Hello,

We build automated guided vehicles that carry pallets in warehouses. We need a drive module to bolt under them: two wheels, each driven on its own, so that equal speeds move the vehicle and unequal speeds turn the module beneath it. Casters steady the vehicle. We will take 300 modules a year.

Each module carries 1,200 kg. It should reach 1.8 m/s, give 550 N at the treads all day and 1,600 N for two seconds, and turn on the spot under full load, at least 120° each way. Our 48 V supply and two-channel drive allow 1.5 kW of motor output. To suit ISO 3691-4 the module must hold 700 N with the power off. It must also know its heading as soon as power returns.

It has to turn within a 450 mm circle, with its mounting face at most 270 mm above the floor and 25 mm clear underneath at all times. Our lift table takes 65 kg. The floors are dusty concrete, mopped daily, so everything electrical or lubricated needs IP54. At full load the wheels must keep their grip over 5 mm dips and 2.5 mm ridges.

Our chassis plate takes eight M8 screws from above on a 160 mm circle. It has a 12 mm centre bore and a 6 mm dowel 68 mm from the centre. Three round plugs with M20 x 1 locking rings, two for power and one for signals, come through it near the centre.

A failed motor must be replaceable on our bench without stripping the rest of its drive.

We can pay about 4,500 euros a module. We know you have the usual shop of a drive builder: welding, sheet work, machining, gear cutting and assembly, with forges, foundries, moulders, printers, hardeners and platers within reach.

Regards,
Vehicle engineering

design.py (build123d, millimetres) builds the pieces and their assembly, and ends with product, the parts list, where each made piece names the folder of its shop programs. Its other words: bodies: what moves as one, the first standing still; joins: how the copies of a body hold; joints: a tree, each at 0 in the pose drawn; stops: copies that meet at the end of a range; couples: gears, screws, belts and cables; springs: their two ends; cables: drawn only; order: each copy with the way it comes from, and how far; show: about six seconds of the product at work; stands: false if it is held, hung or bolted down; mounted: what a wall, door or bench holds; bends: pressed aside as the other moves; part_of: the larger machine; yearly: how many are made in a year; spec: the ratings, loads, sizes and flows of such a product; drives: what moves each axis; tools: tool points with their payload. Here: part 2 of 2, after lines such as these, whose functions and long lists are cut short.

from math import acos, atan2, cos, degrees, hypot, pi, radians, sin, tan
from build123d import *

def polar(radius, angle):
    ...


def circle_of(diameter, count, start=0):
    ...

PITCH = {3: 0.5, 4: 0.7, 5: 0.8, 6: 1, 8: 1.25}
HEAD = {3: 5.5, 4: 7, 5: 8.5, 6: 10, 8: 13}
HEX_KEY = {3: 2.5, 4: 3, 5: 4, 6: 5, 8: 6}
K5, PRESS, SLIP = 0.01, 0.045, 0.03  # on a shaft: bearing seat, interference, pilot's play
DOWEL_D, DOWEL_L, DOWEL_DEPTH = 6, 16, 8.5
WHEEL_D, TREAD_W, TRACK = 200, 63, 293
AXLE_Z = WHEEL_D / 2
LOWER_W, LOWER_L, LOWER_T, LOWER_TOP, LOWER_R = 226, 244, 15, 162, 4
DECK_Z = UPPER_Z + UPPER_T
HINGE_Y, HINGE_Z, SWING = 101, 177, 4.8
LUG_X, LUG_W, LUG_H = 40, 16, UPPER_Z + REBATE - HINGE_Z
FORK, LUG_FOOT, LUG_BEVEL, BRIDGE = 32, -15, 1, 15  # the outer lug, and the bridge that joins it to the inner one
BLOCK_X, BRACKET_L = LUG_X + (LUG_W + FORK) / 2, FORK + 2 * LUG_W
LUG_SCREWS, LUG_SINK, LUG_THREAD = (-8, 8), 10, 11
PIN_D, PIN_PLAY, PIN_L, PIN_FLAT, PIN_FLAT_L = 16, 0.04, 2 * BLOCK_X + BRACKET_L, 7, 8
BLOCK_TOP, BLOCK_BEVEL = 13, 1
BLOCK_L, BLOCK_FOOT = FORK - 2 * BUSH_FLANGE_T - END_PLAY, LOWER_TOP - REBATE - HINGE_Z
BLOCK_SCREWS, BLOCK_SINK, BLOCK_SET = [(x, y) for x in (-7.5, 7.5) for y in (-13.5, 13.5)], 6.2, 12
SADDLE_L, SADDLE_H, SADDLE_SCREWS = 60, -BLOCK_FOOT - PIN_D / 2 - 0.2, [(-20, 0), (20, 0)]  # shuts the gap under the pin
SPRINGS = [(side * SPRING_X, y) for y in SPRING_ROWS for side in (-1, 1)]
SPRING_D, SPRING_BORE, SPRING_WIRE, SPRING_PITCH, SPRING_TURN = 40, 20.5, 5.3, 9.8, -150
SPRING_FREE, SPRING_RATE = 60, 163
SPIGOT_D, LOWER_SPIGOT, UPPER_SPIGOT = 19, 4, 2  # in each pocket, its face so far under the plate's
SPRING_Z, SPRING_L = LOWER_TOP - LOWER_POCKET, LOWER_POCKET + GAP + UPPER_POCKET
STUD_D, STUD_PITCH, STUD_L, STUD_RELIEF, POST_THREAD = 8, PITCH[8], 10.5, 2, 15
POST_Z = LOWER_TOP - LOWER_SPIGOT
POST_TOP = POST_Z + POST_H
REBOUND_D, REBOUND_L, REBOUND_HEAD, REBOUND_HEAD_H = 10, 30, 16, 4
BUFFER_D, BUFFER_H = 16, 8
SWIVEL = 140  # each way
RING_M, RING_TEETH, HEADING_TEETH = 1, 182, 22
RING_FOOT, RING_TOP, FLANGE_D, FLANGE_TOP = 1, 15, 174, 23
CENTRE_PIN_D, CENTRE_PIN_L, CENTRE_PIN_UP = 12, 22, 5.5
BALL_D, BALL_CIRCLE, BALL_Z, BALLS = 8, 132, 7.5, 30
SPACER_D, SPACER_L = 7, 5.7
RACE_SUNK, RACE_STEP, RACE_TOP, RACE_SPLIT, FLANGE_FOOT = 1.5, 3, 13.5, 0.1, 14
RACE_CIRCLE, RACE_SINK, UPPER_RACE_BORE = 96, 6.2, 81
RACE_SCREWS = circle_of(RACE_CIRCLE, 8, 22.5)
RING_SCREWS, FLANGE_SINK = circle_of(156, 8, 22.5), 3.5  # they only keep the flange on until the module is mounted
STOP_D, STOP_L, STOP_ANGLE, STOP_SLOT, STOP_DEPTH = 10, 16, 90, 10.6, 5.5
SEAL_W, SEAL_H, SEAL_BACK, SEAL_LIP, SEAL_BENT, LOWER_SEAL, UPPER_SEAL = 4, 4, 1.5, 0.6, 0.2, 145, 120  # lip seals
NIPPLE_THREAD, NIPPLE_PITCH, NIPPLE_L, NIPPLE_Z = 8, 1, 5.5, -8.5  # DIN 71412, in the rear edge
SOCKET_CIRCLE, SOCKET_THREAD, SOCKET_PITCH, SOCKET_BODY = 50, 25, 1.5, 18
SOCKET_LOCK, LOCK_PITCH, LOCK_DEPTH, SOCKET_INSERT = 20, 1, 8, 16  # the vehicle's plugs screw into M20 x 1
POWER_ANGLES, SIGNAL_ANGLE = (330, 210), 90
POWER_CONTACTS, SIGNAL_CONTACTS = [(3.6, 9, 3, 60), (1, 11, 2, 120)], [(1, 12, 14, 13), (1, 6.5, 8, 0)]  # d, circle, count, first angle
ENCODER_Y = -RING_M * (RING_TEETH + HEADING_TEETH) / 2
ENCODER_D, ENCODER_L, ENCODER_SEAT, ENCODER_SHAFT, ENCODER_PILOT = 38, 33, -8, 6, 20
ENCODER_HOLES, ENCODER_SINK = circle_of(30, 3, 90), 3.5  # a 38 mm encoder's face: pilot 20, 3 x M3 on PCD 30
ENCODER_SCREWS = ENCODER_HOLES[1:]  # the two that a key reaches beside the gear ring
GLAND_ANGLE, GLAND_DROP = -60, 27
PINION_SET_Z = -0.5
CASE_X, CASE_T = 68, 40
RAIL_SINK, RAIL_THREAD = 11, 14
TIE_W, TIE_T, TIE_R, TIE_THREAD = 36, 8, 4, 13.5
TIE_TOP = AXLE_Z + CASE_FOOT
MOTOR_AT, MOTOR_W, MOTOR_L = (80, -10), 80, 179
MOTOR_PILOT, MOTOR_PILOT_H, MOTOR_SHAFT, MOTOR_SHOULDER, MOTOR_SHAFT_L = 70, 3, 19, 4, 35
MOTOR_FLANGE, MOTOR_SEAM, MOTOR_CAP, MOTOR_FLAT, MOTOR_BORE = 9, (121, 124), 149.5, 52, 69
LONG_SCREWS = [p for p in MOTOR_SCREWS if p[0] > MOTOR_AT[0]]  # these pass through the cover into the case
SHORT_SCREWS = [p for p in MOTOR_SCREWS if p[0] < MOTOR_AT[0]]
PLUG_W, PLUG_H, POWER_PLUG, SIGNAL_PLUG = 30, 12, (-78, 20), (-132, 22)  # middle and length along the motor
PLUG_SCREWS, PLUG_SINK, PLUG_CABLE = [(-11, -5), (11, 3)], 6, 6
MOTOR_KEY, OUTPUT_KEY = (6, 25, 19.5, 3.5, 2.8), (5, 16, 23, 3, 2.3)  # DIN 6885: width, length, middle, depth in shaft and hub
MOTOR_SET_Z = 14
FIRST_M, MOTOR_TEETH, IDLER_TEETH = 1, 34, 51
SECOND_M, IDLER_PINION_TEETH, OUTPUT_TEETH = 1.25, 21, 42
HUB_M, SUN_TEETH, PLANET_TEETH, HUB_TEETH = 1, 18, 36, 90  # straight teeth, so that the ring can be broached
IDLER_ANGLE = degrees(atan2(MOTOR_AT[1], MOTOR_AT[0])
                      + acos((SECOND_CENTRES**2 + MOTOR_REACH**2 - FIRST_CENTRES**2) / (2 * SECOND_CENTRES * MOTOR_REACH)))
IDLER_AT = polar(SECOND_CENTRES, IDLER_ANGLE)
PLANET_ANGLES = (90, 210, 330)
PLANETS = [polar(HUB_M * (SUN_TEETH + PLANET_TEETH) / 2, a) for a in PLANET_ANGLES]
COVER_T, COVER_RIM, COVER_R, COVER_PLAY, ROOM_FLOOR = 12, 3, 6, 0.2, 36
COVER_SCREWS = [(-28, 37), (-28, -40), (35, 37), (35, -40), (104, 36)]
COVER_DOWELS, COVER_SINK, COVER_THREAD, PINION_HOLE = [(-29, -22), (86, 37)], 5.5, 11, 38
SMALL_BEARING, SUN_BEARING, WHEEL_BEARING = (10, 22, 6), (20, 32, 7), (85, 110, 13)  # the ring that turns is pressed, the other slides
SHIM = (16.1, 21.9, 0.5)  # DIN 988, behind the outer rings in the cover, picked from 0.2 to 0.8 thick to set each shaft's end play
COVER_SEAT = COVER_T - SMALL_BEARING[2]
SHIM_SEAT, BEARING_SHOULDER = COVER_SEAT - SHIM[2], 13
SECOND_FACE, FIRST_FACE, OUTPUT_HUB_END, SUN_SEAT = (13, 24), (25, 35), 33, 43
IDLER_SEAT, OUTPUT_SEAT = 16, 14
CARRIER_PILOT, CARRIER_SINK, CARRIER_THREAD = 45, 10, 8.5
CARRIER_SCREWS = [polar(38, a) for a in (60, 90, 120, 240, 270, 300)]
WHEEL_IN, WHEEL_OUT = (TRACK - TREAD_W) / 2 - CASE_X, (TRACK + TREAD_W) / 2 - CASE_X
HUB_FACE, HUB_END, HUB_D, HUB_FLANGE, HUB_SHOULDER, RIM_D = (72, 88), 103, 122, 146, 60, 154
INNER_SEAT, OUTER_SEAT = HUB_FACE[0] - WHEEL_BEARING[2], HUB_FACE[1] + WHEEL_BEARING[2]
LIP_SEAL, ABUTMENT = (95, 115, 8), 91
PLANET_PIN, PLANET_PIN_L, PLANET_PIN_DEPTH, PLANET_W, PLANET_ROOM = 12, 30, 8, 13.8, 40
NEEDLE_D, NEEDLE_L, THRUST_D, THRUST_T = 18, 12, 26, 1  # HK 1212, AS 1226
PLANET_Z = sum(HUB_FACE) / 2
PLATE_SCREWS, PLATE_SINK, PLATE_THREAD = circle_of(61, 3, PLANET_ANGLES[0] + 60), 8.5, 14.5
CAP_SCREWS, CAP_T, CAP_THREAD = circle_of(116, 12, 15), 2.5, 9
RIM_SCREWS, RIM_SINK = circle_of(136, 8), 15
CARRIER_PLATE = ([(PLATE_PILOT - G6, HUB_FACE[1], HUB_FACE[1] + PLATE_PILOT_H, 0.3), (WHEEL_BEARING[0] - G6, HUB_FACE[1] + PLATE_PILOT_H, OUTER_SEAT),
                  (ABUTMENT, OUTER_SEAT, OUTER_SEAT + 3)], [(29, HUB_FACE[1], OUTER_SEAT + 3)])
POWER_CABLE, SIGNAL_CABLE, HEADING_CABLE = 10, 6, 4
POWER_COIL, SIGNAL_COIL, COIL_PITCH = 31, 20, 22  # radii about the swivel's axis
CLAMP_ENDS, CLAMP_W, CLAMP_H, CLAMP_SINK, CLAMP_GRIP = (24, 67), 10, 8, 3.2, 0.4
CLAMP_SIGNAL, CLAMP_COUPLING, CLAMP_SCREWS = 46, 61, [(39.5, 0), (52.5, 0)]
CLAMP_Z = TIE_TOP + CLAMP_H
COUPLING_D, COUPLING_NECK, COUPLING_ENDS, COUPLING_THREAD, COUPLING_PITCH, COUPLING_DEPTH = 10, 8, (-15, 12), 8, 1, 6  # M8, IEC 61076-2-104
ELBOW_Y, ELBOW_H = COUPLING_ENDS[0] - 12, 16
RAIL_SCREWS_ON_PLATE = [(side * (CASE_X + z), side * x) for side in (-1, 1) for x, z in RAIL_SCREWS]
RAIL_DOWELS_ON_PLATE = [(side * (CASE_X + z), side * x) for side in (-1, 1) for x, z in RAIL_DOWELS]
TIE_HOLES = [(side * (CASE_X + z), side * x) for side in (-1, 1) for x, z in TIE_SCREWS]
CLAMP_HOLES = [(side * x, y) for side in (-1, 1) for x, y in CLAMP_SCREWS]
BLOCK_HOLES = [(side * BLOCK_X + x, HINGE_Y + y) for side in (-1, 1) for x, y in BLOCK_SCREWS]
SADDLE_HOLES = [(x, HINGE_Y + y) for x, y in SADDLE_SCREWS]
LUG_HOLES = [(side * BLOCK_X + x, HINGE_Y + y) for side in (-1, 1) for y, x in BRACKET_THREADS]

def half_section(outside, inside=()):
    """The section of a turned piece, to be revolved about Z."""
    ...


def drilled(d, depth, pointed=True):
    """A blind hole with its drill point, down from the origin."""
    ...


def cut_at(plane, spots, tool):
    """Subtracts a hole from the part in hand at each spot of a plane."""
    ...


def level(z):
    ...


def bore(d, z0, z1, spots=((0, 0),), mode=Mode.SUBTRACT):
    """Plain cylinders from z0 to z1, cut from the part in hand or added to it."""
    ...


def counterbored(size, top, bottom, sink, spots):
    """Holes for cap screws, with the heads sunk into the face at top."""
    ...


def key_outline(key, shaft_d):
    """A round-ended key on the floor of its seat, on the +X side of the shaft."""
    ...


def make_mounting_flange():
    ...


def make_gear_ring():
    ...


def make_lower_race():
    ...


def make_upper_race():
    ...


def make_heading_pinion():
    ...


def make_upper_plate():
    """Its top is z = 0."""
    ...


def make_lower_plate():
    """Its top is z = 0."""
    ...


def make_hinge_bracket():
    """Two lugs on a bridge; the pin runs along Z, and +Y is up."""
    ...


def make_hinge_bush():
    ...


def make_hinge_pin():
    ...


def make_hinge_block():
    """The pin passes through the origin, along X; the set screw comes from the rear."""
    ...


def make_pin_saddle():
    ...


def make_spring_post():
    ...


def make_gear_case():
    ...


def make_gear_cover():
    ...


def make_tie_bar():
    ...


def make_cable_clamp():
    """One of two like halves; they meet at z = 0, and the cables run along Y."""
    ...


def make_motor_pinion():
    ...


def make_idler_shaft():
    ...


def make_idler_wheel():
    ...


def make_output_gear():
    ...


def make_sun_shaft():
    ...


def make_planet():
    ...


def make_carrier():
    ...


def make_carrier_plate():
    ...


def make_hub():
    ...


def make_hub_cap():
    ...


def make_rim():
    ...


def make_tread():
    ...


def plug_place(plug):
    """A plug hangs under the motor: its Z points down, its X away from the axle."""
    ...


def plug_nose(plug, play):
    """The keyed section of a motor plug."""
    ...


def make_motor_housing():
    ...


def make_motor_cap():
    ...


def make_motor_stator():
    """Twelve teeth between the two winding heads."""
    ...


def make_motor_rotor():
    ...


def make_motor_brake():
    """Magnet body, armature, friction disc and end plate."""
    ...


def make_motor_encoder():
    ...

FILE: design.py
def make_motor_plug(plug, cable_d):
    """A right-angle plug; the cable leaves toward -X."""
    length = plug[1]
    with BuildPart() as body:
        with BuildSketch(Plane.YZ):
            Polygon((-length / 2, 0), (length / 2, 0), (length / 2, PLUG_H), (5 - length / 2, PLUG_H), (-length / 2, PLUG_H - 4), align=None)
        extrude(amount=PLUG_W / 2, both=True)
        extrude(plug_nose(plug, 0.05), 3.8, dir=(0, 0, -1))
        with BuildSketch(Plane.YZ.offset(-PLUG_W / 2)), Locations((1, PLUG_CABLE)):
            Circle(cable_d / 2 + 0.7)
        extrude(amount=-5)
        counterbored(3, PLUG_H, 0, PLUG_SINK, PLUG_SCREWS)
    return body.part


# ---------------------------------------------------------------- Bought: the rest
def make_heading_encoder():
    """Its flange face is z = 0."""
    with BuildPart() as encoder:
        revolve(half_section([(ENCODER_D, -ENCODER_L, 0), (ENCODER_PILOT - SLIP, 0, 1.8, 0.3)]), Axis.Z)
        bore(ENCODER_SHAFT + 0.04, -15, 2)
        bore(10, -15, -12)
        cut_at(Plane.XY, ENCODER_HOLES, drilled(3, 7))
        with BuildSketch(Plane((0, 0, -GLAND_DROP), z_dir=(*polar(1, GLAND_ANGLE), 0)).offset(ENCODER_D / 2 - 2)):
            Circle(5.2)
        extrude(amount=4)
    return encoder.part


def make_encoder_shaft():
    with BuildPart() as shaft:
        revolve(half_section([(9.9, -14.95, -12.05), (ENCODER_SHAFT - K5, -12.05, 20)]), Axis.Z)
        with Locations((ENCODER_SHAFT / 2 - 0.5, 0, 4)):
            Box(2, ENCODER_SHAFT, 20, align=(Align.MIN, Align.CENTER, Align.MIN), mode=Mode.SUBTRACT)
    return shaft.part


def make_socket(contacts):
    """A keyed flush socket that screws into the flange from below; its shoulder is z = 0, and its plug locks in the inner thread."""
    face = FLANGE_TOP - FLANGE_FOOT
    with BuildPart() as socket:
        revolve(half_section([(SOCKET_THREAD - 4, -SOCKET_BODY, -8, 1), (SOCKET_THREAD + 4, -8, 0), (SOCKET_THREAD, 0, face)]), Axis.Z)
        with Locations(*[(side * (SOCKET_THREAD / 2 + 3), 0, -4) for side in (-1, 1)]):
            Box(4, SOCKET_THREAD, 8, mode=Mode.SUBTRACT)
        with BuildSketch(level(face)):
            Circle(SOCKET_LOCK / 2)
            Circle(SOCKET_INSERT / 2, mode=Mode.SUBTRACT)
            with Locations((SOCKET_INSERT / 2, 0)):
                Rectangle(2, 1.5)
            for d, circle, count, first in contacts:
                with Locations(*circle_of(circle, count, first)):
                    Circle(d / 2)
        extrude(amount=-LOCK_DEPTH, mode=Mode.SUBTRACT)
    return socket.part


def make_heading_socket():
    """A cable socket along Z, with its neck about the origin."""
    mouth, tail = COUPLING_ENDS
    with BuildPart() as socket:
        revolve(half_section([(COUPLING_D, mouth, -CLAMP_W / 2), (COUPLING_NECK, -CLAMP_W / 2, CLAMP_W / 2), (COUPLING_D, CLAMP_W / 2, tail)]), Axis.Z)
        bore(COUPLING_THREAD, mouth, mouth + COUPLING_DEPTH + 1)
    return socket.part


def make_heading_plug():
    """Its right-angle plug, in the socket's coordinates; the lead leaves toward -Y."""
    mouth = COUPLING_ENDS[0]
    with BuildPart() as plug:
        revolve(half_section([(COUPLING_D - 1, ELBOW_Y - 4.5, mouth - 7, 1), (COUPLING_D, mouth - 7, mouth, 0.3),
                              (COUPLING_THREAD, mouth, mouth + COUPLING_DEPTH)]), Axis.Z)
        with BuildSketch(Plane.XZ), Locations((0, ELBOW_Y)):
            Circle(HEADING_CABLE / 2 + 1.5)
        extrude(amount=ELBOW_H)
    return plug.part


def make_grease_nipple():
    with BuildPart() as nipple:
        revolve(half_section([(NIPPLE_THREAD, -NIPPLE_L, 0), (4.8, 0, 6), (6.5, 6, 9.5, 0.8)], [(2, -NIPPLE_L, 9.5, 0)]), Axis.Z)
        with BuildSketch():
            RegularPolygon(9 / 2, 6, major_radius=False)
            Circle(2 / 2, mode=Mode.SUBTRACT)
        extrude(amount=3)
    return nipple.part


def make_die_spring():
    """Rectangular wire, right-handed, with closed and ground ends, at its fitted length."""
    mean, width, end = (SPRING_D + SPRING_BORE) / 4, (SPRING_D - SPRING_BORE) / 2, 4.5
    with BuildPart() as spring:
        with BuildLine():
            path = Helix(SPRING_PITCH, SPRING_L - SPRING_WIRE - 0.4, mean, center=(0, 0, SPRING_WIRE / 2 + 0.2))
        with BuildSketch(Plane.XZ), Locations((mean, SPRING_WIRE / 2 + 0.2)):
            RectangleRounded(width - 0.2, SPRING_WIRE, 0.6)
        sweep(path=path, is_frenet=True)
        for z in (0, SPRING_L - end):
            revolve(half_section([(SPRING_D, z, z + end)], [(SPRING_BORE, z, z + end)]), Axis.Z)
    return spring.part


def make_buffer():
    with BuildPart() as buffer:
        revolve(half_section([(8, -10, 0), (BUFFER_D, 0, BUFFER_H, 1)]), Axis.Z)
    return buffer.part


def hex_socket(across, top, depth):
    with Locations((0, 0, top - depth / 2)):
        for angle in (0, 60, 120):
            Box(across, across * tan(radians(30)), depth, rotation=(0, 0, angle), mode=Mode.SUBTRACT)


def make_cap_screw(size, length):
    with BuildPart() as screw:
        revolve(half_section([(size, -length, 0, 0.1 * size), (HEAD[size], 0, size, 0.05 * size)]), Axis.Z)
        hex_socket(HEX_KEY[size], size, 0.55 * size)
    return screw.part


def make_button_screw(length):
    """M6."""
    with BuildPart() as screw:
        with BuildSketch(Plane.XZ):
            with BuildLine():
                Polyline((2.1, 3.3), (0, 3.3), (0, -length), (2.4, -length), (3, 0.6 - length), (3, 0), (5.25, 0), (5.25, 0.5))
                RadiusArc((5.25, 0.5), (2.1, 3.3), -6)
            make_face()
        revolve(axis=Axis.Z)
        hex_socket(4, 3.3, 2.1)
    return screw.part


def make_set_screw(size, length):
    with BuildPart() as screw:
        revolve(half_section([(size, -length, 0, 0.12 * size)]), Axis.Z)
        hex_socket(size / 2, 0, 0.4 * length)
    return screw.part


def make_rebound_screw():
    """A shoulder screw; the shoulder's foot is z = 0."""
    top = REBOUND_L + REBOUND_HEAD_H
    with BuildPart() as screw:
        revolve(half_section([(8, -13, 0), (REBOUND_D, 0, REBOUND_L, 0.2), (REBOUND_HEAD, REBOUND_L, top, 0.3)]), Axis.Z)
        hex_socket(5, top, 3)
    return screw.part


def make_dowel(d, length):
    with BuildPart() as dowel:
        revolve(half_section([(d, 0, length, 0.08 * d)]), Axis.Z)
    return dowel.part


def make_ring(inner, outer, width, edge=0.3):
    with BuildPart() as ring:
        revolve(half_section([(outer, 0, width, edge)], [(inner, 0, width, edge)]), Axis.Z)
    return ring.part


def make_bearing_ring(size, outer):
    """One ring of a deep-groove bearing; the outer one carries the row of balls."""
    d, big, width = size
    middle, wall = (d + big) / 4, (big - d) * 0.15
    with BuildPart() as ring:
        inside, outside = (big - 2 * wall, big) if outer else (d, d + 2 * wall)
        revolve(half_section([(outside, 0, width, 0.3)], [(inside, 0, width, 0.3)]), Axis.Z)
        with Locations((0, 0, width / 2)):
            Torus(middle, wall if outer else wall + 0.02, mode=Mode.ADD if outer else Mode.SUBTRACT)
    return ring.part


def make_lip_seal():
    lip, outer, width = LIP_SEAL[0] / 2 - 0.1, LIP_SEAL[1] / 2, LIP_SEAL[2]
    with BuildPart() as seal:
        with BuildSketch(Plane.XZ):
            Polygon((lip + 1.5, 0), (outer, 0), (outer, width), (outer - 2, width), (outer - 2, 2), (lip + 3, 2),
                    (lip + 3, width - 1), (lip + 1, width - 1), (lip, width - 2.5), (lip + 1.5, 3), align=None)
        revolve(axis=Axis.Z)
    return seal.part


def make_ring_seal(mean_d, lean):
    """Its back is bonded in a groove whose floor is z = 0; the lip leans outward (1) or inward (-1), away from the balls."""
    half, tip = SEAL_W / 2 - 0.05, SEAL_H + SEAL_BENT
    corners = [(-half, 0), (half, 0), (half, SEAL_BACK), (1 - half, SEAL_BACK), (half - 0.5, tip - 0.4), (half - 0.5, tip),
               (half - 0.5 - SEAL_LIP, tip), (-half, SEAL_BACK + 0.4)]
    with BuildPart() as seal:
        with BuildSketch(Plane.XZ):
            Polygon(*[(mean_d / 2 + lean * r, z) for r, z in corners][::lean], align=None)
        revolve(axis=Axis.Z)
    return seal.part


def make_ball():
    with BuildPart() as ball:
        Sphere(BALL_D / 2)
    return ball.part


def make_spacer():
    with BuildPart() as spacer:
        Cylinder(SPACER_D / 2, SPACER_L)
    return spacer.part


def make_key(key, shaft_d):
    with BuildPart() as feather:
        extrude(key_outline(key, shaft_d), key[0])
    return feather.part


# ---------------------------------------------------------------- Places
def meshed(turned, teeth, toward, other_teeth):
    """How far a gear is turned to mesh with one that is turned so, and from which it lies toward that angle."""
    return toward + 180 - (180 - (toward - turned) * teeth) / other_teeth


PLANET_TURNS = [a - a * HUB_TEETH / PLANET_TEETH for a in PLANET_ANGLES]
SUN_TURN = meshed(PLANET_TURNS[0], PLANET_TEETH, PLANET_ANGLES[0] + 180, SUN_TEETH)
IDLER_TURN = meshed(SUN_TURN, OUTPUT_TEETH, IDLER_ANGLE, IDLER_PINION_TEETH)
ROTOR_TURN = meshed(IDLER_TURN, IDLER_TEETH, degrees(atan2(MOTOR_AT[1] - IDLER_AT[1], MOTOR_AT[0] - IDLER_AT[0])), MOTOR_TEETH)

LEFT = Plane((-CASE_X, 0, AXLE_Z), (0, -1, 0), (-1, 0, 0)).location
DRIVES = [LEFT, Rot(0, 0, 180) * LEFT]
DECK, FLIP = Pos(0, 0, DECK_Z), Rot(180, 0, 0)
MOTOR = Pos(*MOTOR_AT)
ROTOR, IDLER, SUN = MOTOR * Rot(0, 0, ROTOR_TURN), Pos(*IDLER_AT) * Rot(0, 0, IDLER_TURN), Rot(0, 0, SUN_TURN)
PLUGS = [MOTOR * plug_place(plug).location for plug in (POWER_PLUG, SIGNAL_PLUG)]
ENCODER = DECK * Pos(0, ENCODER_Y, ENCODER_SEAT)
HEADING = DECK * Pos(0, ENCODER_Y) * Rot(0, 0, -90)
HINGE = Pos(0, HINGE_Y, HINGE_Z)
HINGE_SIDES = [HINGE * Pos(side * BLOCK_X, 0, 0) for side in (-1, 1)]
HALF_TURNS = [Rot(0, 0, 180), Rot(0, 0, 0)]
ALONG_X, ALONG_Y = Plane.YZ.location, Rot(-90, 0, 0)
CLAMPS = [turn * Pos(0, 0, CLAMP_Z) for turn in HALF_TURNS]
COUPLING = Pos(CLAMP_COUPLING, 0, CLAMP_Z) * ALONG_Y
BALL_ANGLES = [360 * k / BALLS for k in range(BALLS)]
SPACER_ANGLES = [a + 180 / BALLS for a in BALL_ANGLES]


def both(piece, *places):
    """Copies of a piece in the left drive, then in the right one."""
    return [drive * place * piece for drive in DRIVES for place in places or [Pos()]]


def at(spots, z, turn=Pos()):
    return [Pos(x, y, z) * turn for x, y in spots]


if __name__ == "__main__":
    m3x10, m3x20, m5x12, m6x20 = make_cap_screw(3, 10), make_cap_screw(3, 20), make_cap_screw(5, 12), make_cap_screw(6, 20)
    m6x30, m6x35, m8x16, button = make_cap_screw(6, 30), make_cap_screw(6, 35), make_cap_screw(8, 16), make_button_screw(16)
    dowel, ball, spacer, post, spring = make_dowel(DOWEL_D, DOWEL_L), make_ball(), make_spacer(), make_spring_post(), make_die_spring()
    bracket, bush, block, block_set = make_hinge_bracket(), make_hinge_bush(), make_hinge_block(), make_set_screw(5, BLOCK_SET)
    buffer, rebound, power_socket, clamp = make_buffer(), make_rebound_screw(), make_socket(POWER_CONTACTS), make_cable_clamp()
    small_seats = [Pos(0, 0, COVER_SEAT), Pos(*IDLER_AT, COVER_SEAT), Pos(*IDLER_AT, ROOM_FLOOR)]
    wheel_seats = [Pos(0, 0, INNER_SEAT), Pos(0, 0, HUB_FACE[1])]
    assembly = Compound(children=[
        DECK * make_mounting_flange(),  # Mounting flange-1
        DECK * make_gear_ring(),  # Gear ring-1
        DECK * Pos(0, 0, FLANGE_TOP + CENTRE_PIN_UP - CENTRE_PIN_L) * make_dowel(CENTRE_PIN_D, CENTRE_PIN_L),  # Centre pin-1
        *[DECK * place * button for place in at(RING_SCREWS, FLANGE_TOP - FLANGE_SINK)],  # Flange screw
        *[DECK * Rot(0, 0, a) * Pos(SOCKET_CIRCLE / 2, 0, FLANGE_FOOT) * power_socket for a in POWER_ANGLES],  # Power socket
        DECK * Rot(0, 0, SIGNAL_ANGLE) * Pos(SOCKET_CIRCLE / 2, 0, FLANGE_FOOT) * make_socket(SIGNAL_CONTACTS),  # Signal socket-1
        DECK * Pos(0, 0, RACE_TOP + SEAL_H) * FLIP * make_ring_seal(UPPER_SEAL, -1),  # Upper seal-1
        DECK * make_upper_plate(),  # Upper plate-1
        DECK * Pos(0, LOWER_L / 2, NIPPLE_Z) * ALONG_Y * make_grease_nipple(),  # Grease nipple-1
        DECK * make_lower_race(),  # Lower race-1
        DECK * make_upper_race(),  # Upper race-1
        *[DECK * Pos(*polar(BALL_CIRCLE / 2, a), BALL_Z) * ball for a in BALL_ANGLES],  # Ball
        *[DECK * Rot(0, 0, a) * Pos(BALL_CIRCLE / 2, 0, BALL_Z) * Rot(90, 0, 0) * spacer for a in SPACER_ANGLES],  # Ball spacer
        *[DECK * place * m6x20 for place in at(RACE_SCREWS, RACE_TOP - RACE_SINK)],  # Race screw
        DECK * Pos(*polar(RACE_CIRCLE / 2, STOP_ANGLE), RACE_STEP) * make_dowel(STOP_D, STOP_L),  # Stop pin-1
        DECK * Pos(0, 0, RING_FOOT - SEAL_H) * make_ring_seal(LOWER_SEAL, 1),  # Lower seal-1
        ENCODER * make_heading_encoder(),  # Heading encoder-1
        HEADING * Pos(0, 0, ENCODER_SEAT) * make_encoder_shaft(),  # Encoder shaft-1
        *[ENCODER * place * m3x10 for place in at(ENCODER_SCREWS, -ENCODER_SEAT - ENCODER_SINK)],  # Encoder screw
        HEADING * make_heading_pinion(),  # Heading pinion-1
        HEADING * Pos(ENCODER_SHAFT / 2 - 0.5 + 5, 0, PINION_SET_Z) * ALONG_X * make_set_screw(3, 5),  # Heading set screw-1
        *[side * ALONG_X * bracket for side in HINGE_SIDES],  # Hinge bracket
        *[side * turn * Pos(-FORK / 2, 0, 0) * ALONG_X * bush for side in HINGE_SIDES for turn in HALF_TURNS],  # Hinge bush
        *[DECK * place * m8x16 for place in at(LUG_HOLES, -LUG_SINK)],  # Lug screw
        HINGE * Rot(-90, 0, 0) * ALONG_X * make_hinge_pin(),  # Hinge pin-1
        *[side * block for side in HINGE_SIDES],  # Hinge block
        *[side * Pos(0, PIN_FLAT + BLOCK_SET, 0) * ALONG_Y * block_set for side in HINGE_SIDES],  # Hinge set screw
        *[place * m6x35 for place in at(BLOCK_HOLES, HINGE_Z + BLOCK_TOP - BLOCK_SINK)],  # Block screw
        Pos(0, HINGE_Y, HINGE_Z + BLOCK_FOOT) * make_pin_saddle(),  # Pin saddle-1
        *[place * m5x12 for place in at(SADDLE_HOLES, HINGE_Z + BLOCK_FOOT + SADDLE_H - COVER_SINK)],  # Saddle screw
        Pos(0, 0, LOWER_TOP) * make_lower_plate(),  # Lower plate-1
        *[place * post for place in at(SPRINGS, POST_Z)],  # Spring post
        *[place * spring for place in at(SPRINGS, SPRING_Z, Rot(0, 0, SPRING_TURN))],  # Die spring
        *[place * rebound for place in at(SPRINGS[:2], POST_TOP)],  # Rebound screw
        *[place * buffer for place in at(SPRINGS[2:], POST_TOP)],  # Bump stop
        *[place * m8x16 for place in at(RAIL_SCREWS_ON_PLATE, LOWER_TOP - RAIL_SINK)],  # Rail screw
        *[place * dowel for place in at(RAIL_DOWELS_ON_PLATE, LOWER_TOP - LOWER_T - DOWEL_DEPTH)],  # Rail dowel
        Pos(0, 0, TIE_TOP - TIE_T) * make_tie_bar(),  # Tie bar-1
        *[place * m6x20 for place in at(TIE_HOLES, TIE_TOP - TIE_T, FLIP)],  # Tie screw
        *[place * half * clamp for half in (FLIP, Pos()) for place in CLAMPS],  # Cable clamp
        *[place * m3x20 for place in at(CLAMP_HOLES, CLAMP_Z + CLAMP_H - CLAMP_SINK)],  # Clamp screw
        COUPLING * make_heading_socket(),  # Heading socket-1
        COUPLING * make_heading_plug(),  # Heading plug-1
        *both(make_gear_case()),  # Gear case
        *both(make_gear_cover()),  # Gear cover
        *both(make_cap_screw(5, 16), *at(COVER_SCREWS, COVER_SINK, FLIP)),  # Cover screw
        *both(dowel, *at(COVER_DOWELS, COVER_T + DOWEL_DEPTH - DOWEL_L)),  # Cover dowel
        *both(make_motor_housing(), MOTOR),  # Motor housing
        *both(make_motor_stator(), MOTOR),  # Motor stator
        *both(make_motor_rotor(), ROTOR),  # Motor rotor
        *both(make_ring(20, 47, 14), MOTOR * Pos(0, 0, -14)),  # Motor front bearing
        *both(make_ring(15, 35, 11), MOTOR * Pos(0, 0, -149)),  # Motor rear bearing
        *both(make_motor_brake(), MOTOR),  # Motor brake
        *both(make_motor_encoder(), MOTOR),  # Motor encoder
        *both(make_motor_cap(), MOTOR),  # Motor cap
        *both(m6x20, *at(SHORT_SCREWS, -MOTOR_FLANGE, FLIP)),  # Motor screw
        *both(m6x30, *at(LONG_SCREWS, -MOTOR_FLANGE, FLIP)),  # Long motor screw
        *both(make_motor_plug(POWER_PLUG, POWER_CABLE), PLUGS[0]),  # Power plug
        *both(make_motor_plug(SIGNAL_PLUG, SIGNAL_CABLE), PLUGS[1]),  # Feedback plug
        *both(m3x10, *[plug * place for plug in PLUGS for place in at(PLUG_SCREWS, PLUG_H - PLUG_SINK)]),  # Plug screw
        *both(make_motor_pinion(), ROTOR),  # Motor pinion
        *both(make_key(MOTOR_KEY, MOTOR_SHAFT), ROTOR),  # Motor key
        *both(make_set_screw(5, 6), ROTOR * Pos(0, (MOTOR_SHAFT - K5) / 2 + 6, MOTOR_SET_Z) * Rot(-90, 0, 0)),  # Pinion set screw
        *both(make_idler_shaft(), IDLER),  # Idler shaft
        *both(make_idler_wheel(), IDLER),  # Idler wheel
        *both(make_output_gear(), SUN),  # Output gear
        *both(make_key(OUTPUT_KEY, OUTPUT_SEAT), SUN),  # Output key
        *both(make_sun_shaft(), SUN),  # Sun shaft
        *both(make_ring(*SHIM, 0), *at([(0, 0), IDLER_AT], SHIM_SEAT)),  # Shim
        *both(make_bearing_ring(SMALL_BEARING, False), *small_seats),  # Case bearing inner
        *both(make_bearing_ring(SMALL_BEARING, True), *small_seats),  # Case bearing outer
        *both(make_bearing_ring(SUN_BEARING, False), Pos(0, 0, SUN_SEAT)),  # Sun bearing inner
        *both(make_bearing_ring(SUN_BEARING, True), Pos(0, 0, SUN_SEAT)),  # Sun bearing outer
        *both(make_carrier()),  # Carrier
        *both(m6x30, *at(CARRIER_SCREWS, COVER_T + CARRIER_SINK, FLIP)),  # Carrier screw
        *both(make_dowel(PLANET_PIN, PLANET_PIN_L), *at(PLANETS, HUB_FACE[0] - PLANET_PIN_DEPTH)),  # Planet pin
        *both(make_planet(), *[Pos(*p, PLANET_Z) * Rot(0, 0, turn) for p, turn in zip(PLANETS, PLANET_TURNS)]),  # Planet
        *both(make_ring(PLANET_PIN + 0.04, NEEDLE_D, NEEDLE_L), *at(PLANETS, PLANET_Z - NEEDLE_L / 2)),  # Needle bearing
        *both(make_ring(PLANET_PIN + 0.1, THRUST_D, THRUST_T, 0), *at(PLANETS, HUB_FACE[0]), *at(PLANETS, HUB_FACE[1] - THRUST_T)),  # Thrust washer
        *both(make_carrier_plate()),  # Carrier plate
        *both(make_cap_screw(8, 20), *at(PLATE_SCREWS, CARRIER_PLATE[0][-1][2] - PLATE_SINK)),  # Carrier plate screw
        *both(make_bearing_ring(WHEEL_BEARING, False), *wheel_seats),  # Wheel bearing inner
        *both(make_bearing_ring(WHEEL_BEARING, True), *wheel_seats),  # Wheel bearing outer
        *both(make_hub()),  # Hub
        *both(make_lip_seal(), Pos(0, 0, WHEEL_IN)),  # Lip seal
        *both(make_hub_cap()),  # Hub cap
        *both(m3x10, *at(CAP_SCREWS, HUB_END + CAP_T)),  # Cap screw
        *both(make_rim()),  # Rim
        *both(make_tread()),  # Tread
        *both(make_cap_screw(6, 45), *at(RIM_SCREWS, WHEEL_OUT - RIM_SINK)),  # Rim screw
    ])


# ---------------------------------------------------------------- Product
def run(name, first, last):
    return [f"{name}-{k}" for k in range(first, last + 1)]


def of(side, name, count=1):
    """The copies of a piece in the left (0) or right (1) drive."""
    return run(name, side * count + 1, (side + 1) * count)


def point(place, *local):
    return list((place * Pos(*local)).position)


def way(place, *local):
    return list((place * Pos(*local)).position - place.position)


def made(name, material, finish):
    return {name: {"folder": name.lower().replace(" ", "_"), "material": material, "finish": finish}}


def bought(what, names, **more):
    return {name: {"bought": what, **more} for name in names}


def thread(d, start, end, male=False, pitch=None):
    return {"male": male, "d": d, "pitch": pitch or PITCH[d], "from": list(start), "to": list(end)}


def put(copies, toward, travel):
    return {"put": [copies] if isinstance(copies, str) else copies, "from": list(toward), "travel": travel}


def group(name, steps, toward, travel):
    return [{"group": name, "steps": steps}, put("@" + name, toward, travel)]


SIDES = ("left", "right")
UP, DOWN, FRONT, REAR = (0, 0, 1), (0, 0, -1), (0, -1, 0), (0, 1, 0)
C45, CRMO, GEAR_STEEL = "steel C45", "alloy steel 42CrMo4", "case-hardening steel 16MnCr5"
BLACK, MOTOR_GREY = "blackened steel", "#3a3b3d paint"
SERVO = "servo motor 48 V 750 W 19.6 A 2.4 Nm 3000 rpm, 80 mm frame, with 24 V 3.2 Nm holding brake and encoder, IP65"
MOTOR_PARTS = ["Motor housing", "Motor stator", "Motor rotor", "Motor front bearing", "Motor rear bearing", "Motor brake", "Motor encoder", "Motor cap"]

HEADING_ENCODER = "multi-turn absolute encoder 24 V 1 W, 38 mm, 6 mm shaft, CANopen"
RATIO = IDLER_TEETH / MOTOR_TEETH * OUTPUT_TEETH / IDLER_PINION_TEETH * HUB_TEETH / SUN_TEETH
MOTOR_TORQUE, MOTOR_PEAK, MOTOR_RPM, EFFICIENCY, PAYLOAD = 2.4, 7.2, 3000, 0.93, 1200
WHEEL_PER_SWIVEL = TRACK / WHEEL_D
SOCKET_FACE = (0, 0, FLANGE_TOP - FLANGE_FOOT)
SOCKET_THREADS = [thread(SOCKET_THREAD, (0, 0, 0), SOCKET_FACE, True, SOCKET_PITCH),
                  thread(SOCKET_LOCK, SOCKET_FACE, (0, 0, SOCKET_FACE[2] - LOCK_DEPTH), False, LOCK_PITCH)]

# Cap screws are class 12.9; they and the posts' studs are set with thread-locking compound, which also seals them
# Motor face, gear cover, carrier face and hub cap are set in liquid gasket, and the gears run in grease
pieces = {
    **made("Mounting flange", C45, BLACK), **made("Gear ring", CRMO, BLACK),
    **made("Lower race", CRMO, BLACK), **made("Upper race", CRMO, BLACK),
    **made("Upper plate", C45, BLACK), **made("Heading pinion", C45, BLACK),
    **made("Hinge bracket", C45, BLACK), **made("Cable clamp", "PA12", "black plastic"),
    **made("Hinge pin", "hardened shaft steel", BLACK), **made("Hinge block", C45, BLACK), **made("Pin saddle", C45, BLACK),
    **made("Lower plate", C45, BLACK), **made("Spring post", C45, BLACK), **made("Tie bar", "mild steel S235", BLACK),
    **made("Gear case", "ductile iron", BLACK), **made("Gear cover", C45, BLACK),
    **made("Motor pinion", GEAR_STEEL, "steel"), **made("Idler shaft", GEAR_STEEL, "steel"), **made("Idler wheel", GEAR_STEEL, "steel"),
    **made("Output gear", GEAR_STEEL, "steel"), **made("Sun shaft", GEAR_STEEL, "steel"), **made("Planet", GEAR_STEEL, "steel"),
    **made("Carrier", CRMO, BLACK), **made("Carrier plate", CRMO, BLACK), **made("Hub", CRMO, BLACK),
    **made("Hub cap", C45, BLACK), **made("Rim", "structural steel S355", BLACK),
    **made("Tread", "rubber PU", "#a8733f rubber"),
    **bought("ISO4762 M3x10", ["Encoder screw", "Plug screw", "Cap screw"], finish=BLACK),
    **bought("ISO4762 M3x20", ["Clamp screw"], finish=BLACK),
    **bought("ISO4762 M5x12", ["Saddle screw"], finish=BLACK),
    **bought("ISO4762 M5x16", ["Cover screw"], finish=BLACK),
    **bought("ISO7380 M6x16", ["Flange screw"], finish=BLACK),
    **bought("ISO4762 M6x20", ["Race screw", "Motor screw", "Tie screw"], finish=BLACK),
    **bought("ISO4762 M6x30", ["Carrier screw", "Long motor screw"], finish=BLACK),
    **bought("ISO4762 M6x35", ["Block screw"], finish=BLACK),
    **bought("ISO4762 M6x45", ["Rim screw"], finish=BLACK),
    **bought("ISO4762 M8x16", ["Lug screw", "Rail screw"], finish=BLACK),
    **bought("ISO4762 M8x20", ["Carrier plate screw"], finish=BLACK),
    **bought("ISO4026 M3x5", ["Heading set screw"], finish=BLACK),
    **bought("ISO4026 M5x6", ["Pinion set screw"], finish=BLACK),
    **bought("ISO4026 M5x12", ["Hinge set screw"], finish=BLACK),
    **bought("ISO2338 6x16", ["Rail dowel", "Cover dowel"]),
    **bought("ISO2338 10x16", ["Stop pin"]),
    **bought("ISO2338 12x22", ["Centre pin"], finish=BLACK),
    **bought("hardened and ground dowel pin 12 h6 x 30", ["Planet pin"], material="bearing steel 100Cr6", finish="steel"),
    **bought("BALL 8", ["Ball"]),
    **bought("ball spacer for 8 mm slewing-ring balls", ["Ball spacer"], material="PA6", finish="white plastic"),
    **bought("slewing-ring lip seal 120 x 4 x 4, NBR", ["Upper seal"], material="rubber NBR", finish="black rubber"),
    **bought("slewing-ring lip seal 145 x 4 x 4, NBR", ["Lower seal"], material="rubber NBR", finish="black rubber"),
    **bought("grease nipple DIN 71412 A M8 x 1", ["Grease nipple"], material="free-cutting steel 11SMnPb30", finish="zinc steel",
             threads=[thread(NIPPLE_THREAD, (0, 0, 0), (0, 0, -NIPPLE_L), True, NIPPLE_PITCH)]),
    **bought("flanged bush ISO 3547 16 x 18 x 17, PTFE-lined bronze, dry-running", ["Hinge bush"], material="phosphor bronze", finish="bronze"),
    **bought("ball bearing 6900 C3, 10 x 22 x 6", ["Case bearing inner", "Case bearing outer"], material="bearing steel 100Cr6", finish="steel"),
    **bought("ball bearing 6804 C3, 20 x 32 x 7", ["Sun bearing inner", "Sun bearing outer"], material="bearing steel 100Cr6", finish="steel"),
    **bought("ball bearing 61817 C3, 85 x 110 x 13", ["Wheel bearing inner", "Wheel bearing outer"], material="bearing steel 100Cr6", finish="steel", grams=135),
    **bought("drawn-cup needle bearing HK 1212", ["Needle bearing"], material="bearing steel 100Cr6", finish="steel", grams=9),
    **bought("hardened thrust washer AS 1226", ["Thrust washer"], material="bearing steel 100Cr6", finish="steel"),
    **bought("shim ring DIN 988 16 x 22 x 0.5", ["Shim"], material="spring steel", finish="steel"),
    **bought("radial lip seal 95 x 115 x 8, NBR", ["Lip seal"], material="rubber NBR", finish="black rubber", grams=45),
    **bought("parallel key DIN 6885 A 6 x 6 x 25", ["Motor key"], material=C45, finish="steel"),
    **bought("parallel key DIN 6885 A 5 x 5 x 16", ["Output key"], material=C45, finish="steel"),
    **bought(f"die spring TM 40 x {SPRING_FREE}, red, free length {SPRING_FREE} mm, {SPRING_RATE} N/mm", ["Die spring"],
             material="spring steel", finish="#c8232c paint"),
    **bought("low-head shoulder screw 10 x 30, M8", ["Rebound screw"], material=CRMO, finish=BLACK, threads=[thread(8, (0, 0, 0), (0, 0, -13), True)]),
    **bought("polyurethane buffer 16 x 8 with M8 stud", ["Bump stop"], material="TPU", finish="black rubber", grams=9,
             threads=[thread(8, (0, 0, 0), (0, 0, -10), True)]),
    **bought("right-angle motor power plug, 3 x 60 A + 2 x 5 A, IP67", ["Power plug"], material="PBT-GF30", finish="#3c3d3e plastic", grams=25),
    **bought("right-angle encoder plug, 8 poles, IP67", ["Feedback plug"], material="PBT-GF30", finish="#3c3d3e plastic", grams=15),
    **bought("flush power socket M25 with locking thread M20 x 1, 3 x 60 A + 2 x 5 A, IP67", ["Power socket"], material="brass C360", finish="nickel",
             grams=60, threads=SOCKET_THREADS),
    **bought("flush signal socket M25 with locking thread M20 x 1, 22 poles, IP67", ["Signal socket"], material="brass C360", finish="nickel",
             grams=50, threads=SOCKET_THREADS),
    **bought("cable socket M8, 5 poles, B-coded, IP67", ["Heading socket"], material="PBT-GF30", finish="black plastic", grams=6,
             threads=[thread(COUPLING_THREAD, (0, 0, COUPLING_ENDS[0]), (0, 0, COUPLING_ENDS[0] + COUPLING_DEPTH + 1), False, COUPLING_PITCH)]),
    **bought("right-angle plug M8, 5 poles, B-coded, IP67", ["Heading plug"], material="PBT-GF30", finish="black plastic", grams=6,
             threads=[thread(COUPLING_THREAD, (0, 0, COUPLING_ENDS[0]), (0, 0, COUPLING_ENDS[0] + COUPLING_DEPTH), True, COUPLING_PITCH)]),
    **bought(HEADING_ENCODER, ["Heading encoder"], material="aluminium 6061-T6", finish=MOTOR_GREY, grams=110,
             threads=[thread(3, (x, y, 0), (x, y, -7)) for x, y in ENCODER_HOLES]),
    **bought(HEADING_ENCODER, ["Encoder shaft"], material="stainless steel 303", finish="steel", grams=10),
    **bought(SERVO, ["Motor housing"], material="aluminium 6063-T6", finish=MOTOR_GREY, grams=800,
             threads=[thread(3, point(plug_place(plug).location, x, y, 0), point(plug_place(plug).location, x, y, -5))
                      for plug in (POWER_PLUG, SIGNAL_PLUG) for x, y in PLUG_SCREWS]),
    **bought(SERVO, ["Motor cap"], material="aluminium A380", finish=MOTOR_GREY, grams=150),
    **bought(SERVO, ["Motor stator"], material="electrical steel M270-35A", finish="copper", grams=1150),
    **bought(SERVO, ["Motor rotor"], material=C45, finish="steel", grams=800),
    **bought(SERVO, ["Motor front bearing"], material="bearing steel 100Cr6", finish="steel", grams=105),
    **bought(SERVO, ["Motor rear bearing"], material="bearing steel 100Cr6", finish="steel", grams=45),
    **bought(SERVO, ["Motor brake"], material="mild steel S235", finish="zinc steel", grams=430),
    **bought(SERVO, ["Motor encoder"], material="PC", finish="black plastic", grams=50),
}
# Threads between two made pieces
pieces["Spring post"]["threads"] = [thread(STUD_D, (0, 0, -STUD_RELIEF), (0, 0, -STUD_L), True, STUD_PITCH)]
pieces["Lower plate"]["threads"] = [thread(STUD_D, (x, y, -LOWER_SPIGOT), (x, y, -LOWER_T), False, STUD_PITCH) for x, y in SPRINGS]

bodies = {
    "vehicle": ["Mounting flange-1", "Gear ring-1", "Centre pin-1", "Upper seal-1", *run("Flange screw", 1, 8),
                *run("Power socket", 1, 2), "Signal socket-1"],
    "turntable": ["Upper plate-1", "Lower race-1", "Upper race-1", "Stop pin-1", "Lower seal-1", "Heading encoder-1",
                  *run("Ball", 1, BALLS), *run("Ball spacer", 1, BALLS), *run("Race screw", 1, 8), *run("Encoder screw", 1, 2),
                  *run("Hinge bracket", 1, 2), *run("Hinge bush", 1, 4), *run("Lug screw", 1, 8), "Grease nipple-1"],
    "heading pinion": ["Encoder shaft-1", "Heading pinion-1", "Heading set screw-1"],
    "swing": ["Lower plate-1", "Hinge pin-1", "Tie bar-1", *run("Hinge block", 1, 2), *run("Hinge set screw", 1, 2), *run("Block screw", 1, 8),
              *run("Spring post", 1, 4), *run("Die spring", 1, 4), *run("Rebound screw", 1, 2), *run("Bump stop", 1, 2),
              *run("Rail screw", 1, 8), *run("Rail dowel", 1, 4), *run("Tie screw", 1, 8), "Pin saddle-1", *run("Saddle screw", 1, 2),
              *run("Cable clamp", 1, 4), *run("Clamp screw", 1, 4), "Heading socket-1", "Heading plug-1"],
}
joints = [
    {"name": "swivel", "type": "hinge", "on": "vehicle", "moves": "turntable", "at": [0, 0, DECK_Z + BALL_Z], "axis": UP, "range": [-SWIVEL, SWIVEL]},
    {"name": "heading", "type": "hinge", "on": "turntable", "moves": "heading pinion", "at": point(ENCODER, 0, 0, 0), "axis": UP},
    {"name": "suspension", "type": "hinge", "on": "turntable", "moves": "swing", "at": [0, HINGE_Y, HINGE_Z], "axis": [-1, 0, 0], "range": [0, SWING]},
]
couples = [{"follows": "heading", "drive": "swivel", "ratio": RING_TEETH / HEADING_TEETH, "between": ["Heading pinion-1", "Gear ring-1"]}]
joins = [["Centre pin-1", "Mounting flange-1", "press"], ["Stop pin-1", "Upper race-1", "press"],
         ["Upper seal-1", "Mounting flange-1", "glue"], ["Lower seal-1", "Upper plate-1", "glue"]]
drives, drive_steps, wheel_steps, bracket_steps = [], [], [], []

for s, (side, frame) in enumerate(zip(SIDES, DRIVES)):
    n, out, back = s + 1, way(frame, 0, 0, 1), way(frame, 0, 0, -1)
    case, cover, carrier, plate, hub = (f"{name}-{n}" for name in ("Gear case", "Gear cover", "Carrier", "Carrier plate", "Hub"))
    sun, idler, rotor, pinion = (f"{name}-{n}" for name in ("Sun shaft", "Idler shaft", "Motor rotor", "Motor pinion"))
    planets, needles, pins, washers = of(s, "Planet", 3), of(s, "Needle bearing", 3), of(s, "Planet pin", 3), of(s, "Thrust washer", 6)
    small = list(zip(of(s, "Case bearing inner", 3), of(s, "Case bearing outer", 3)))
    large = list(zip(of(s, "Wheel bearing inner", 2), of(s, "Wheel bearing outer", 2)))
    shims = of(s, "Shim", 2)
    sun_bearing = [f"Sun bearing inner-{n}", f"Sun bearing outer-{n}"]
    motor = [f"{name}-{n}" for name in MOTOR_PARTS]
    plugs = [f"Power plug-{n}", f"Feedback plug-{n}"]

    bodies["swing"] += [case, cover, carrier, plate, *pins, *washers, *plugs, *(part for part in motor if part != rotor), sun_bearing[1],
                        *(outer for _, outer in small), *(inner for inner, _ in large), *of(s, "Cover screw", 5), *of(s, "Cover dowel", 2),
                        *of(s, "Motor screw", 2), *of(s, "Long motor screw", 2), *of(s, "Plug screw", 4), *of(s, "Carrier screw", 6),
                        *of(s, "Carrier plate screw", 3), *shims]
    turning = {
        "wheel": ((0, 0, PLANET_Z), [hub, f"Rim-{n}", f"Tread-{n}", f"Hub cap-{n}", f"Lip seal-{n}", *(outer for _, outer in large),
                                     *of(s, "Cap screw", 12), *of(s, "Rim screw", 8)]),
        **{f"planet {k + 1}": ((*PLANETS[k], PLANET_Z), [planets[k], needles[k]]) for k in range(3)},
        "sun": ((0, 0, SUN_SEAT), [sun, f"Output gear-{n}", f"Output key-{n}", small[0][0], sun_bearing[0]]),
        "idler": ((*IDLER_AT, FIRST_FACE[0]), [idler, f"Idler wheel-{n}", small[1][0], small[2][0]]),
        "rotor": ((*MOTOR_AT, 0), [rotor, pinion, f"Motor key-{n}", f"Pinion set screw-{n}"]),
    }
    for name, (centre, copies) in turning.items():
        bodies[f"{side} {name}"] = copies
        joints.append({"name": f"{side} {name}", "type": "hinge", "on": "swing", "moves": f"{side} {name}", "at": point(frame, *centre), "axis": [1, 0, 0]})
    couples += [{"follows": f"{side} {follower}", "drive": f"{side} {driver}", "ratio": ratio, "between": between} for follower, driver, ratio, between in (
        *((f"planet {k + 1}", "wheel", HUB_TEETH / PLANET_TEETH, [planets[k], hub]) for k in range(3)),
        ("sun", "planet 1", -PLANET_TEETH / SUN_TEETH, [sun, planets[0]]),
        ("idler", "sun", -OUTPUT_TEETH / IDLER_PINION_TEETH, [idler, f"Output gear-{n}"]),
        ("rotor", "idler", -IDLER_TEETH / MOTOR_TEETH, [pinion, f"Idler wheel-{n}"]))]
    # Steering on the spot under full load scrubs the flat treads: it takes about half the peak torque, for a second or two
    drives.append({"joint": f"{side} wheel", "by": [f"Motor stator-{n}", rotor], "rated": round(MOTOR_TORQUE * RATIO * EFFICIENCY),
                   "peak": round(MOTOR_PEAK * RATIO * EFFICIENCY), "speed": round(MOTOR_RPM * 6 / RATIO), "brake": True})
    joins += [[*pair, "press"] for pair in (
        *((bush, f"Hinge bracket-{n}") for bush in of(s, "Hinge bush", 2)), (f"Idler wheel-{n}", idler), (f"Output gear-{n}", sun), (f"Lip seal-{n}", hub),
        (small[0][0], sun), (sun_bearing[0], sun), (small[1][0], idler), (small[2][0], idler), (large[0][1], hub), (large[1][1], hub),
        *zip(needles, planets), *((pin, carrier) for pin in pins), *((pin, case) for pin in of(s, "Cover dowel", 2) + of(s, "Rail dowel", 2)))]
    joins.append([f"Tread-{n}", f"Rim-{n}", "overmould"])

    # Each bearing is pressed by its tight ring first; the other ring then slides home
    hub_steps = [
        {"put": [hub]}, put(list(large[0]), back, 25), put(f"Lip seal-{n}", back, 15),
        *group(f"{side} carrier", [{"put": [carrier]}, put(pins, out, 35)], back, 60),
        put(washers[:3], out, 40),
        *(step for k in range(3) for step in group(f"{side} planet {k + 1}", [{"put": [planets[k]]}, put(needles[k], out, 20)], out, 40)),
        put(washers[3:], out, 20),
        put(list(large[1]), out, 20), put(plate, out, 20),
        put(of(s, "Carrier plate screw", 3), out, 25), put(f"Hub cap-{n}", out, 10), put(of(s, "Cap screw", 12), out, 20)]
    motor_steps = [
        {"put": motor}, put(f"Motor key-{n}", way(frame * ROTOR, 1, 0, 0), 10), put(pinion, out, 35),
        put(f"Pinion set screw-{n}", way(frame * ROTOR, 0, 1, 0), 10)]
    sun_steps = [{"put": [sun]}, put(f"Output key-{n}", way(frame * SUN, 1, 0, 0), 10), put(f"Output gear-{n}", back, 30),
                 put(list(small[0]), back, 10), put(sun_bearing, out, 50)]
    idler_steps = [{"put": [idler]}, put(f"Idler wheel-{n}", out, 20), put(list(small[1]), back, 10), put(list(small[2]), out, 10)]
    drive_steps.append([
        {"put": [case]}, put(of(s, "Cover dowel", 2), back, 25), put(of(s, "Rail dowel", 2), UP, 12),
        *group(f"{side} hub", hub_steps, out, 10), put(of(s, "Carrier screw", 6), back, 55),
        *group(f"{side} gears", [*sun_steps, *group(f"{side} idler", idler_steps, way(frame, *polar(1, IDLER_ANGLE), 0), 20)], back, 95),
        *group(f"{side} cover", [{"put": [cover]}, put(shims, out, 10)], back, 15),
        put(of(s, "Cover screw", 5), back, 25),
        *group(f"{side} motor", motor_steps, back, 40), put(of(s, "Motor screw", 2) + of(s, "Long motor screw", 2), back, 35)])
    wheel_steps += [*group(f"{side} wheel", [{"put": [f"Rim-{n}"]}, put(f"Tread-{n}", out, 70)], out, 65),
                    put(of(s, "Rim screw", 8), out, 65)]
    bushes = [{"put": [bush], "path": [[x * (LUG_W + 2), 0, 0], [0, 0, -40]]} for bush, x in zip(of(s, "Hinge bush", 2), (-1, 1))]
    bracket_steps += group(f"{side} bracket", [{"put": [f"Hinge bracket-{n}"]}, *bushes], UP, 35)

slewing_steps = [
    {"put": ["Gear ring-1"]},
    *(put(ball, (*polar(-1, a), 0), 12) for ball, a in zip(run("Ball", 1, BALLS), BALL_ANGLES)),
    *(put(spacer, (*polar(-1, a), 0), 12) for spacer, a in zip(run("Ball spacer", 1, BALLS), SPACER_ANGLES)),
    put("Lower race-1", DOWN, 12), put("Upper race-1", UP, 15), put("Stop pin-1", UP, 12)]
turntable_steps = [
    {"put": ["Upper plate-1"]}, put(["Heading encoder-1", "Encoder shaft-1"], DOWN, 35), put(run("Encoder screw", 1, 2), UP, 15),
    put("Lower seal-1", UP, 10), *group("slewing ring", slewing_steps, UP, 15), put(run("Race screw", 1, 8), UP, 30),
    put("Heading pinion-1", UP, 20), put("Heading set screw-1", FRONT, 15), put("Grease nipple-1", REAR, 10)]
flange_steps = [
    {"put": ["Mounting flange-1"]}, put("Centre pin-1", UP, 20), put("Upper seal-1", DOWN, 10),
    put([*run("Power socket", 1, 2), "Signal socket-1"], DOWN, 15)]
tie_steps = [
    {"put": ["Tie bar-1"]}, put(run("Cable clamp", 1, 2), UP, 10), put("Heading socket-1", UP, 15),
    put(run("Cable clamp", 3, 4), UP, 10), put(run("Clamp screw", 1, 4), UP, 25)]
order = [
    # The drives stand loose until the lower plate's dowel holes have lined them up; the tie bar comes last
    *drive_steps[0], *group("right drive", drive_steps[1], (1, 0, 0), 230), put("Lower plate-1", UP, 20), put(run("Rail screw", 1, 8), UP, 30),
    put("Pin saddle-1", UP, 10), put(run("Saddle screw", 1, 2), UP, 20), put(run("Hinge block", 1, 2), UP, 10), put(run("Block screw", 1, 8), UP, 45),
    *bracket_steps, put("Hinge pin-1", (1, 0, 0), PIN_L + 20), put(run("Hinge set screw", 1, 2), REAR, 15),
    put(run("Spring post", 1, 4), UP, 20), put(run("Bump stop", 1, 2), UP, 15), put(run("Die spring", 1, 4), UP, 45),
    *group("turntable", turntable_steps, UP, 50), put(run("Lug screw", 1, 8), UP, 30), put(run("Rebound screw", 1, 2), UP, 50),
    *group("flange", flange_steps, UP, 35), put(run("Flange screw", 1, 8), UP, 20),
    # The coiled looms come down with the flange; their ends are clamped to the tie bar, lifted in with it, and plugged from below
    *group("tie", tie_steps, DOWN, 40), put(run("Tie screw", 1, 8), DOWN, 20), {"put": ["Heading plug-1"], "path": [[0, -9.3, 0], [0, 0, -50]]},
    put(run("Power plug", 1, 2) + run("Feedback plug", 1, 2), DOWN, 10), put(run("Plug screw", 1, 8), DOWN, 20), *wheel_steps]


def on_swing(x, y, z, heading, slope):
    """A point of a cable, where it runs toward that angle and rises at that slope."""
    return ["swing", [x, y, z], [*polar(cos(radians(slope)), heading), sin(radians(slope))]]


def coil(radius, first, last, z, climb):
    """Anticlockwise turns from the first angle, at height z, to the last; then points (radius, more angle, more height, slope) that climb out."""
    count, rise = round((last - first) / 60), COIL_PITCH * (last - first) / 360
    slope = degrees(atan2(COIL_PITCH, 2 * pi * radius))
    points = [(radius, first + (last - first) * k / count, z + rise * k / count, slope) for k in range(count + 1)]
    points += [(r, last + turn, z + rise + up, steep) for r, turn, up, steep in climb]
    return [on_swing(*polar(r, angle), height, angle + 90, steep) for r, angle, height, steep in points]


def motor_end(side, plug, lead):
    """From a plug under the left (0) or right (1) motor through its clamp, by points that are given for the left one."""
    place, sign = DRIVES[side] * plug, (1, -1)[side]
    return [["swing", point(place, -PLUG_W / 2 - 5, 1, PLUG_CABLE), way(place, -1, 0, 0)],
            *(on_swing(sign * x, sign * y, z, heading + 180 * side, slope) for x, y, z, heading, slope in lead)]


def loom(d, route, angle, aside=0):
    """A cable that ends in the gland of the flange's socket at that angle."""
    gland = point(DECK * Rot(0, 0, angle), SOCKET_CIRCLE / 2, aside, FLANGE_FOOT - SOCKET_BODY)
    return {"d": d, "finish": "black rubber", "through": [*route, ["vehicle", gland, UP]]}


# Supply: servo drive, fuse, contactor and emergency stop are on the vehicle. The stop is of category 1: the drive brakes the motors at peak
# torque (1.4 m from full speed under full load), then the contactor takes off the 48 V and the holding brakes drop (48 Nm a wheel).
#   48 V, 19.6 A a motor (59 A for 2 s): drive channels 1 and 2 -> Power socket-1, -2 (60 A) -> 10 mm cable, 3 x 4 mm2 -> Power plug-1, -2 (60 A) -> stators
#   24 V, 0.5 A a brake: the drive's brake outputs -> the same sockets, cables (2 x 0.5 mm2) and plugs -> brakes
#   5 V, 0.2 A an encoder: the drive's feedback inputs -> Signal socket-1, poles 1 to 16 -> two 6 mm cables -> Feedback plug-1, -2 -> motor encoders
#   24 V, 0.05 A and CAN: the vehicle's controller -> Signal socket-1, poles 17 to 21 -> 4 mm cable -> Heading socket-1, Heading plug-1 -> Heading encoder-1
# The looms are heat-set PUR spiral cable. Each has 0.8 m or more between its clamp on the tie bar and its gland in the flange, coiled about the
# swivel's axis, power outside and signals inside: steering winds and unwinds the coils by a tenth, under 180 degrees a metre, and they never cross.
POWER_LEAD = [(21, -30, 52, 58, 21), (POWER_COIL, 0, CLAMP_Z, 90, 0), (16, 27, 63, 149, 14), (-15, 27, 69, 209, 1)]
SIGNAL_LEAD = [(49, -29, 48, 128, 29), (CLAMP_SIGNAL, 0, CLAMP_Z, 90, 0), (26, 29, 57, 160, -23), (4, 29, 54, 200, -12), (-11, 19, 54, 227, 3)]
HEADING_LEAD = [(46, 45, 58, 165, -13), (8, 46, 53, 190, 25), (-9, 36, 59, 203, 0)]
POWER_Z, POWER_ENDS, POWER_CLIMB = 73, (1280, 1520), [(POWER_COIL, 40, 4, 14), (POWER_COIL, 85, 17, 44)]  # first height, last angles, the way out
SIGNAL_Z, SIGNAL_END, SIGNAL_CLIMBS, GLAND_ROW = 55, 2140, [[(26, 75, 16, 30)], [(21, 77, 15, 30)], [(22, 57, 16, 32)]], (0, 6.5, -5.5)
cables = [
    *(loom(POWER_CABLE, motor_end(s, PLUGS[0], POWER_LEAD) + coil(POWER_COIL, 180 * (s + 1), POWER_ENDS[s], POWER_Z, POWER_CLIMB),
           POWER_ANGLES[s]) for s in (0, 1)),
    *(loom(SIGNAL_CABLE, motor_end(s, PLUGS[1], SIGNAL_LEAD) + coil(SIGNAL_COIL, 180 * (s + 1), SIGNAL_END, SIGNAL_Z, SIGNAL_CLIMBS[s]),
           SIGNAL_ANGLE, GLAND_ROW[s]) for s in (0, 1)),
    loom(HEADING_CABLE, [["swing", point(COUPLING, 0, 0, COUPLING_ENDS[1]), REAR], *(on_swing(*spot) for spot in HEADING_LEAD),
                         *coil(SIGNAL_COIL, 180, SIGNAL_END, SIGNAL_Z + COIL_PITCH / 4, SIGNAL_CLIMBS[2])], SIGNAL_ANGLE, GLAND_ROW[2]),
    {"d": HEADING_CABLE, "finish": "dark grey rubber", "through": [
        ["turntable", point(ENCODER, *polar(ENCODER_D / 2 + 2, GLAND_ANGLE), -GLAND_DROP), [*polar(1, GLAND_ANGLE), 0]],
        ["turntable", [24, -135, 171], [0.3, -0.1, -1]], ["swing", [22, -112, 141], [0, 1, -0.3]], ["swing", [40, -60, 137], [0.6, 1, 0]],
        ["swing", [CLAMP_COUPLING, ELBOW_Y, 110], DOWN], ["swing", point(COUPLING, 0, -ELBOW_H, ELBOW_Y), DOWN]]},
]


def turn_to(heading, rolled):
    """The wheels run against each other to turn the module under the vehicle."""
    return {"swivel": heading, "left wheel": rolled + heading * WHEEL_PER_SWIVEL, "right wheel": rolled - heading * WHEEL_PER_SWIVEL}


product = {
    "name": "Dual differential drive wheel module with suspension",
    "yearly": 300,
    "pieces": pieces,
    "bodies": bodies,
    "joins": joins,
    "joints": joints,
    "couples": couples,
    "drives": drives,
    # The buffers touch at 3.7 degrees; at about twice the rated load they have given 2.4 mm, and the front posts end the stroke
    "bends": [[buffer, "Upper plate-1"] for buffer in run("Bump stop", 1, 2)],
    "stops": [{"joint": "swivel", "at": end, "between": ["Stop pin-1", "Mounting flange-1"]} for end in (-SWIVEL, SWIVEL)]
    + [{"joint": "suspension", "at": 0, "between": ["Rebound screw-1", "Upper plate-1"]},
       {"joint": "suspension", "at": SWING, "between": ["Spring post-1", "Upper plate-1"]}],
    "springs": [{"copy": f"Die spring-{k + 1}", "from": ["swing", [x, y, SPRING_Z]], "to": ["turntable", [x, y, SPRING_Z + SPRING_L]]}
                for k, (x, y) in enumerate(SPRINGS)],
    "cables": cables,
    "order": order,
    "show": [{"move": turn_to(0, 360), "seconds": 1.4},
             {"move": {**turn_to(0, 450), "suspension": SWING}, "seconds": 0.5},
             {"move": {**turn_to(0, 540), "suspension": 0}, "seconds": 0.5},
             {"move": turn_to(90, 540), "seconds": 1.2},
             {"move": turn_to(-90, 540), "seconds": 1.8},
             {"move": turn_to(0, 720), "seconds": 1.2}],
    "tools": [{"on": "Mounting flange-1", "at": [0, 0, DECK_Z + FLANGE_TOP], "payload_kg": PAYLOAD}],
    "stands": False,
    "mounted": ["Mounting flange-1"],
    "part_of": "automated guided vehicle",
    "spec": {
        "size": [TRACK + TREAD_W, None, DECK_Z + FLANGE_TOP + CENTRE_PIN_UP],
        "grams": 55000,
        "volts": 48, "watts": 1500,  # at the two motor shafts; they draw 1,880 W
        "ip": 54,  # motors, gearing, raceway and plugs; the ring's teeth, the hinge and the springs lie open
        "mates": [["Mounting flange-1", "PCD 160"]],
        "loads": [{"on": f"Tread-{s + 1}", "newtons": PAYLOAD * 9.81 / 2, "way": UP, "at": [x * TRACK / 2, 0, 0]} for s, x in enumerate((-1, 1))],
    },
}
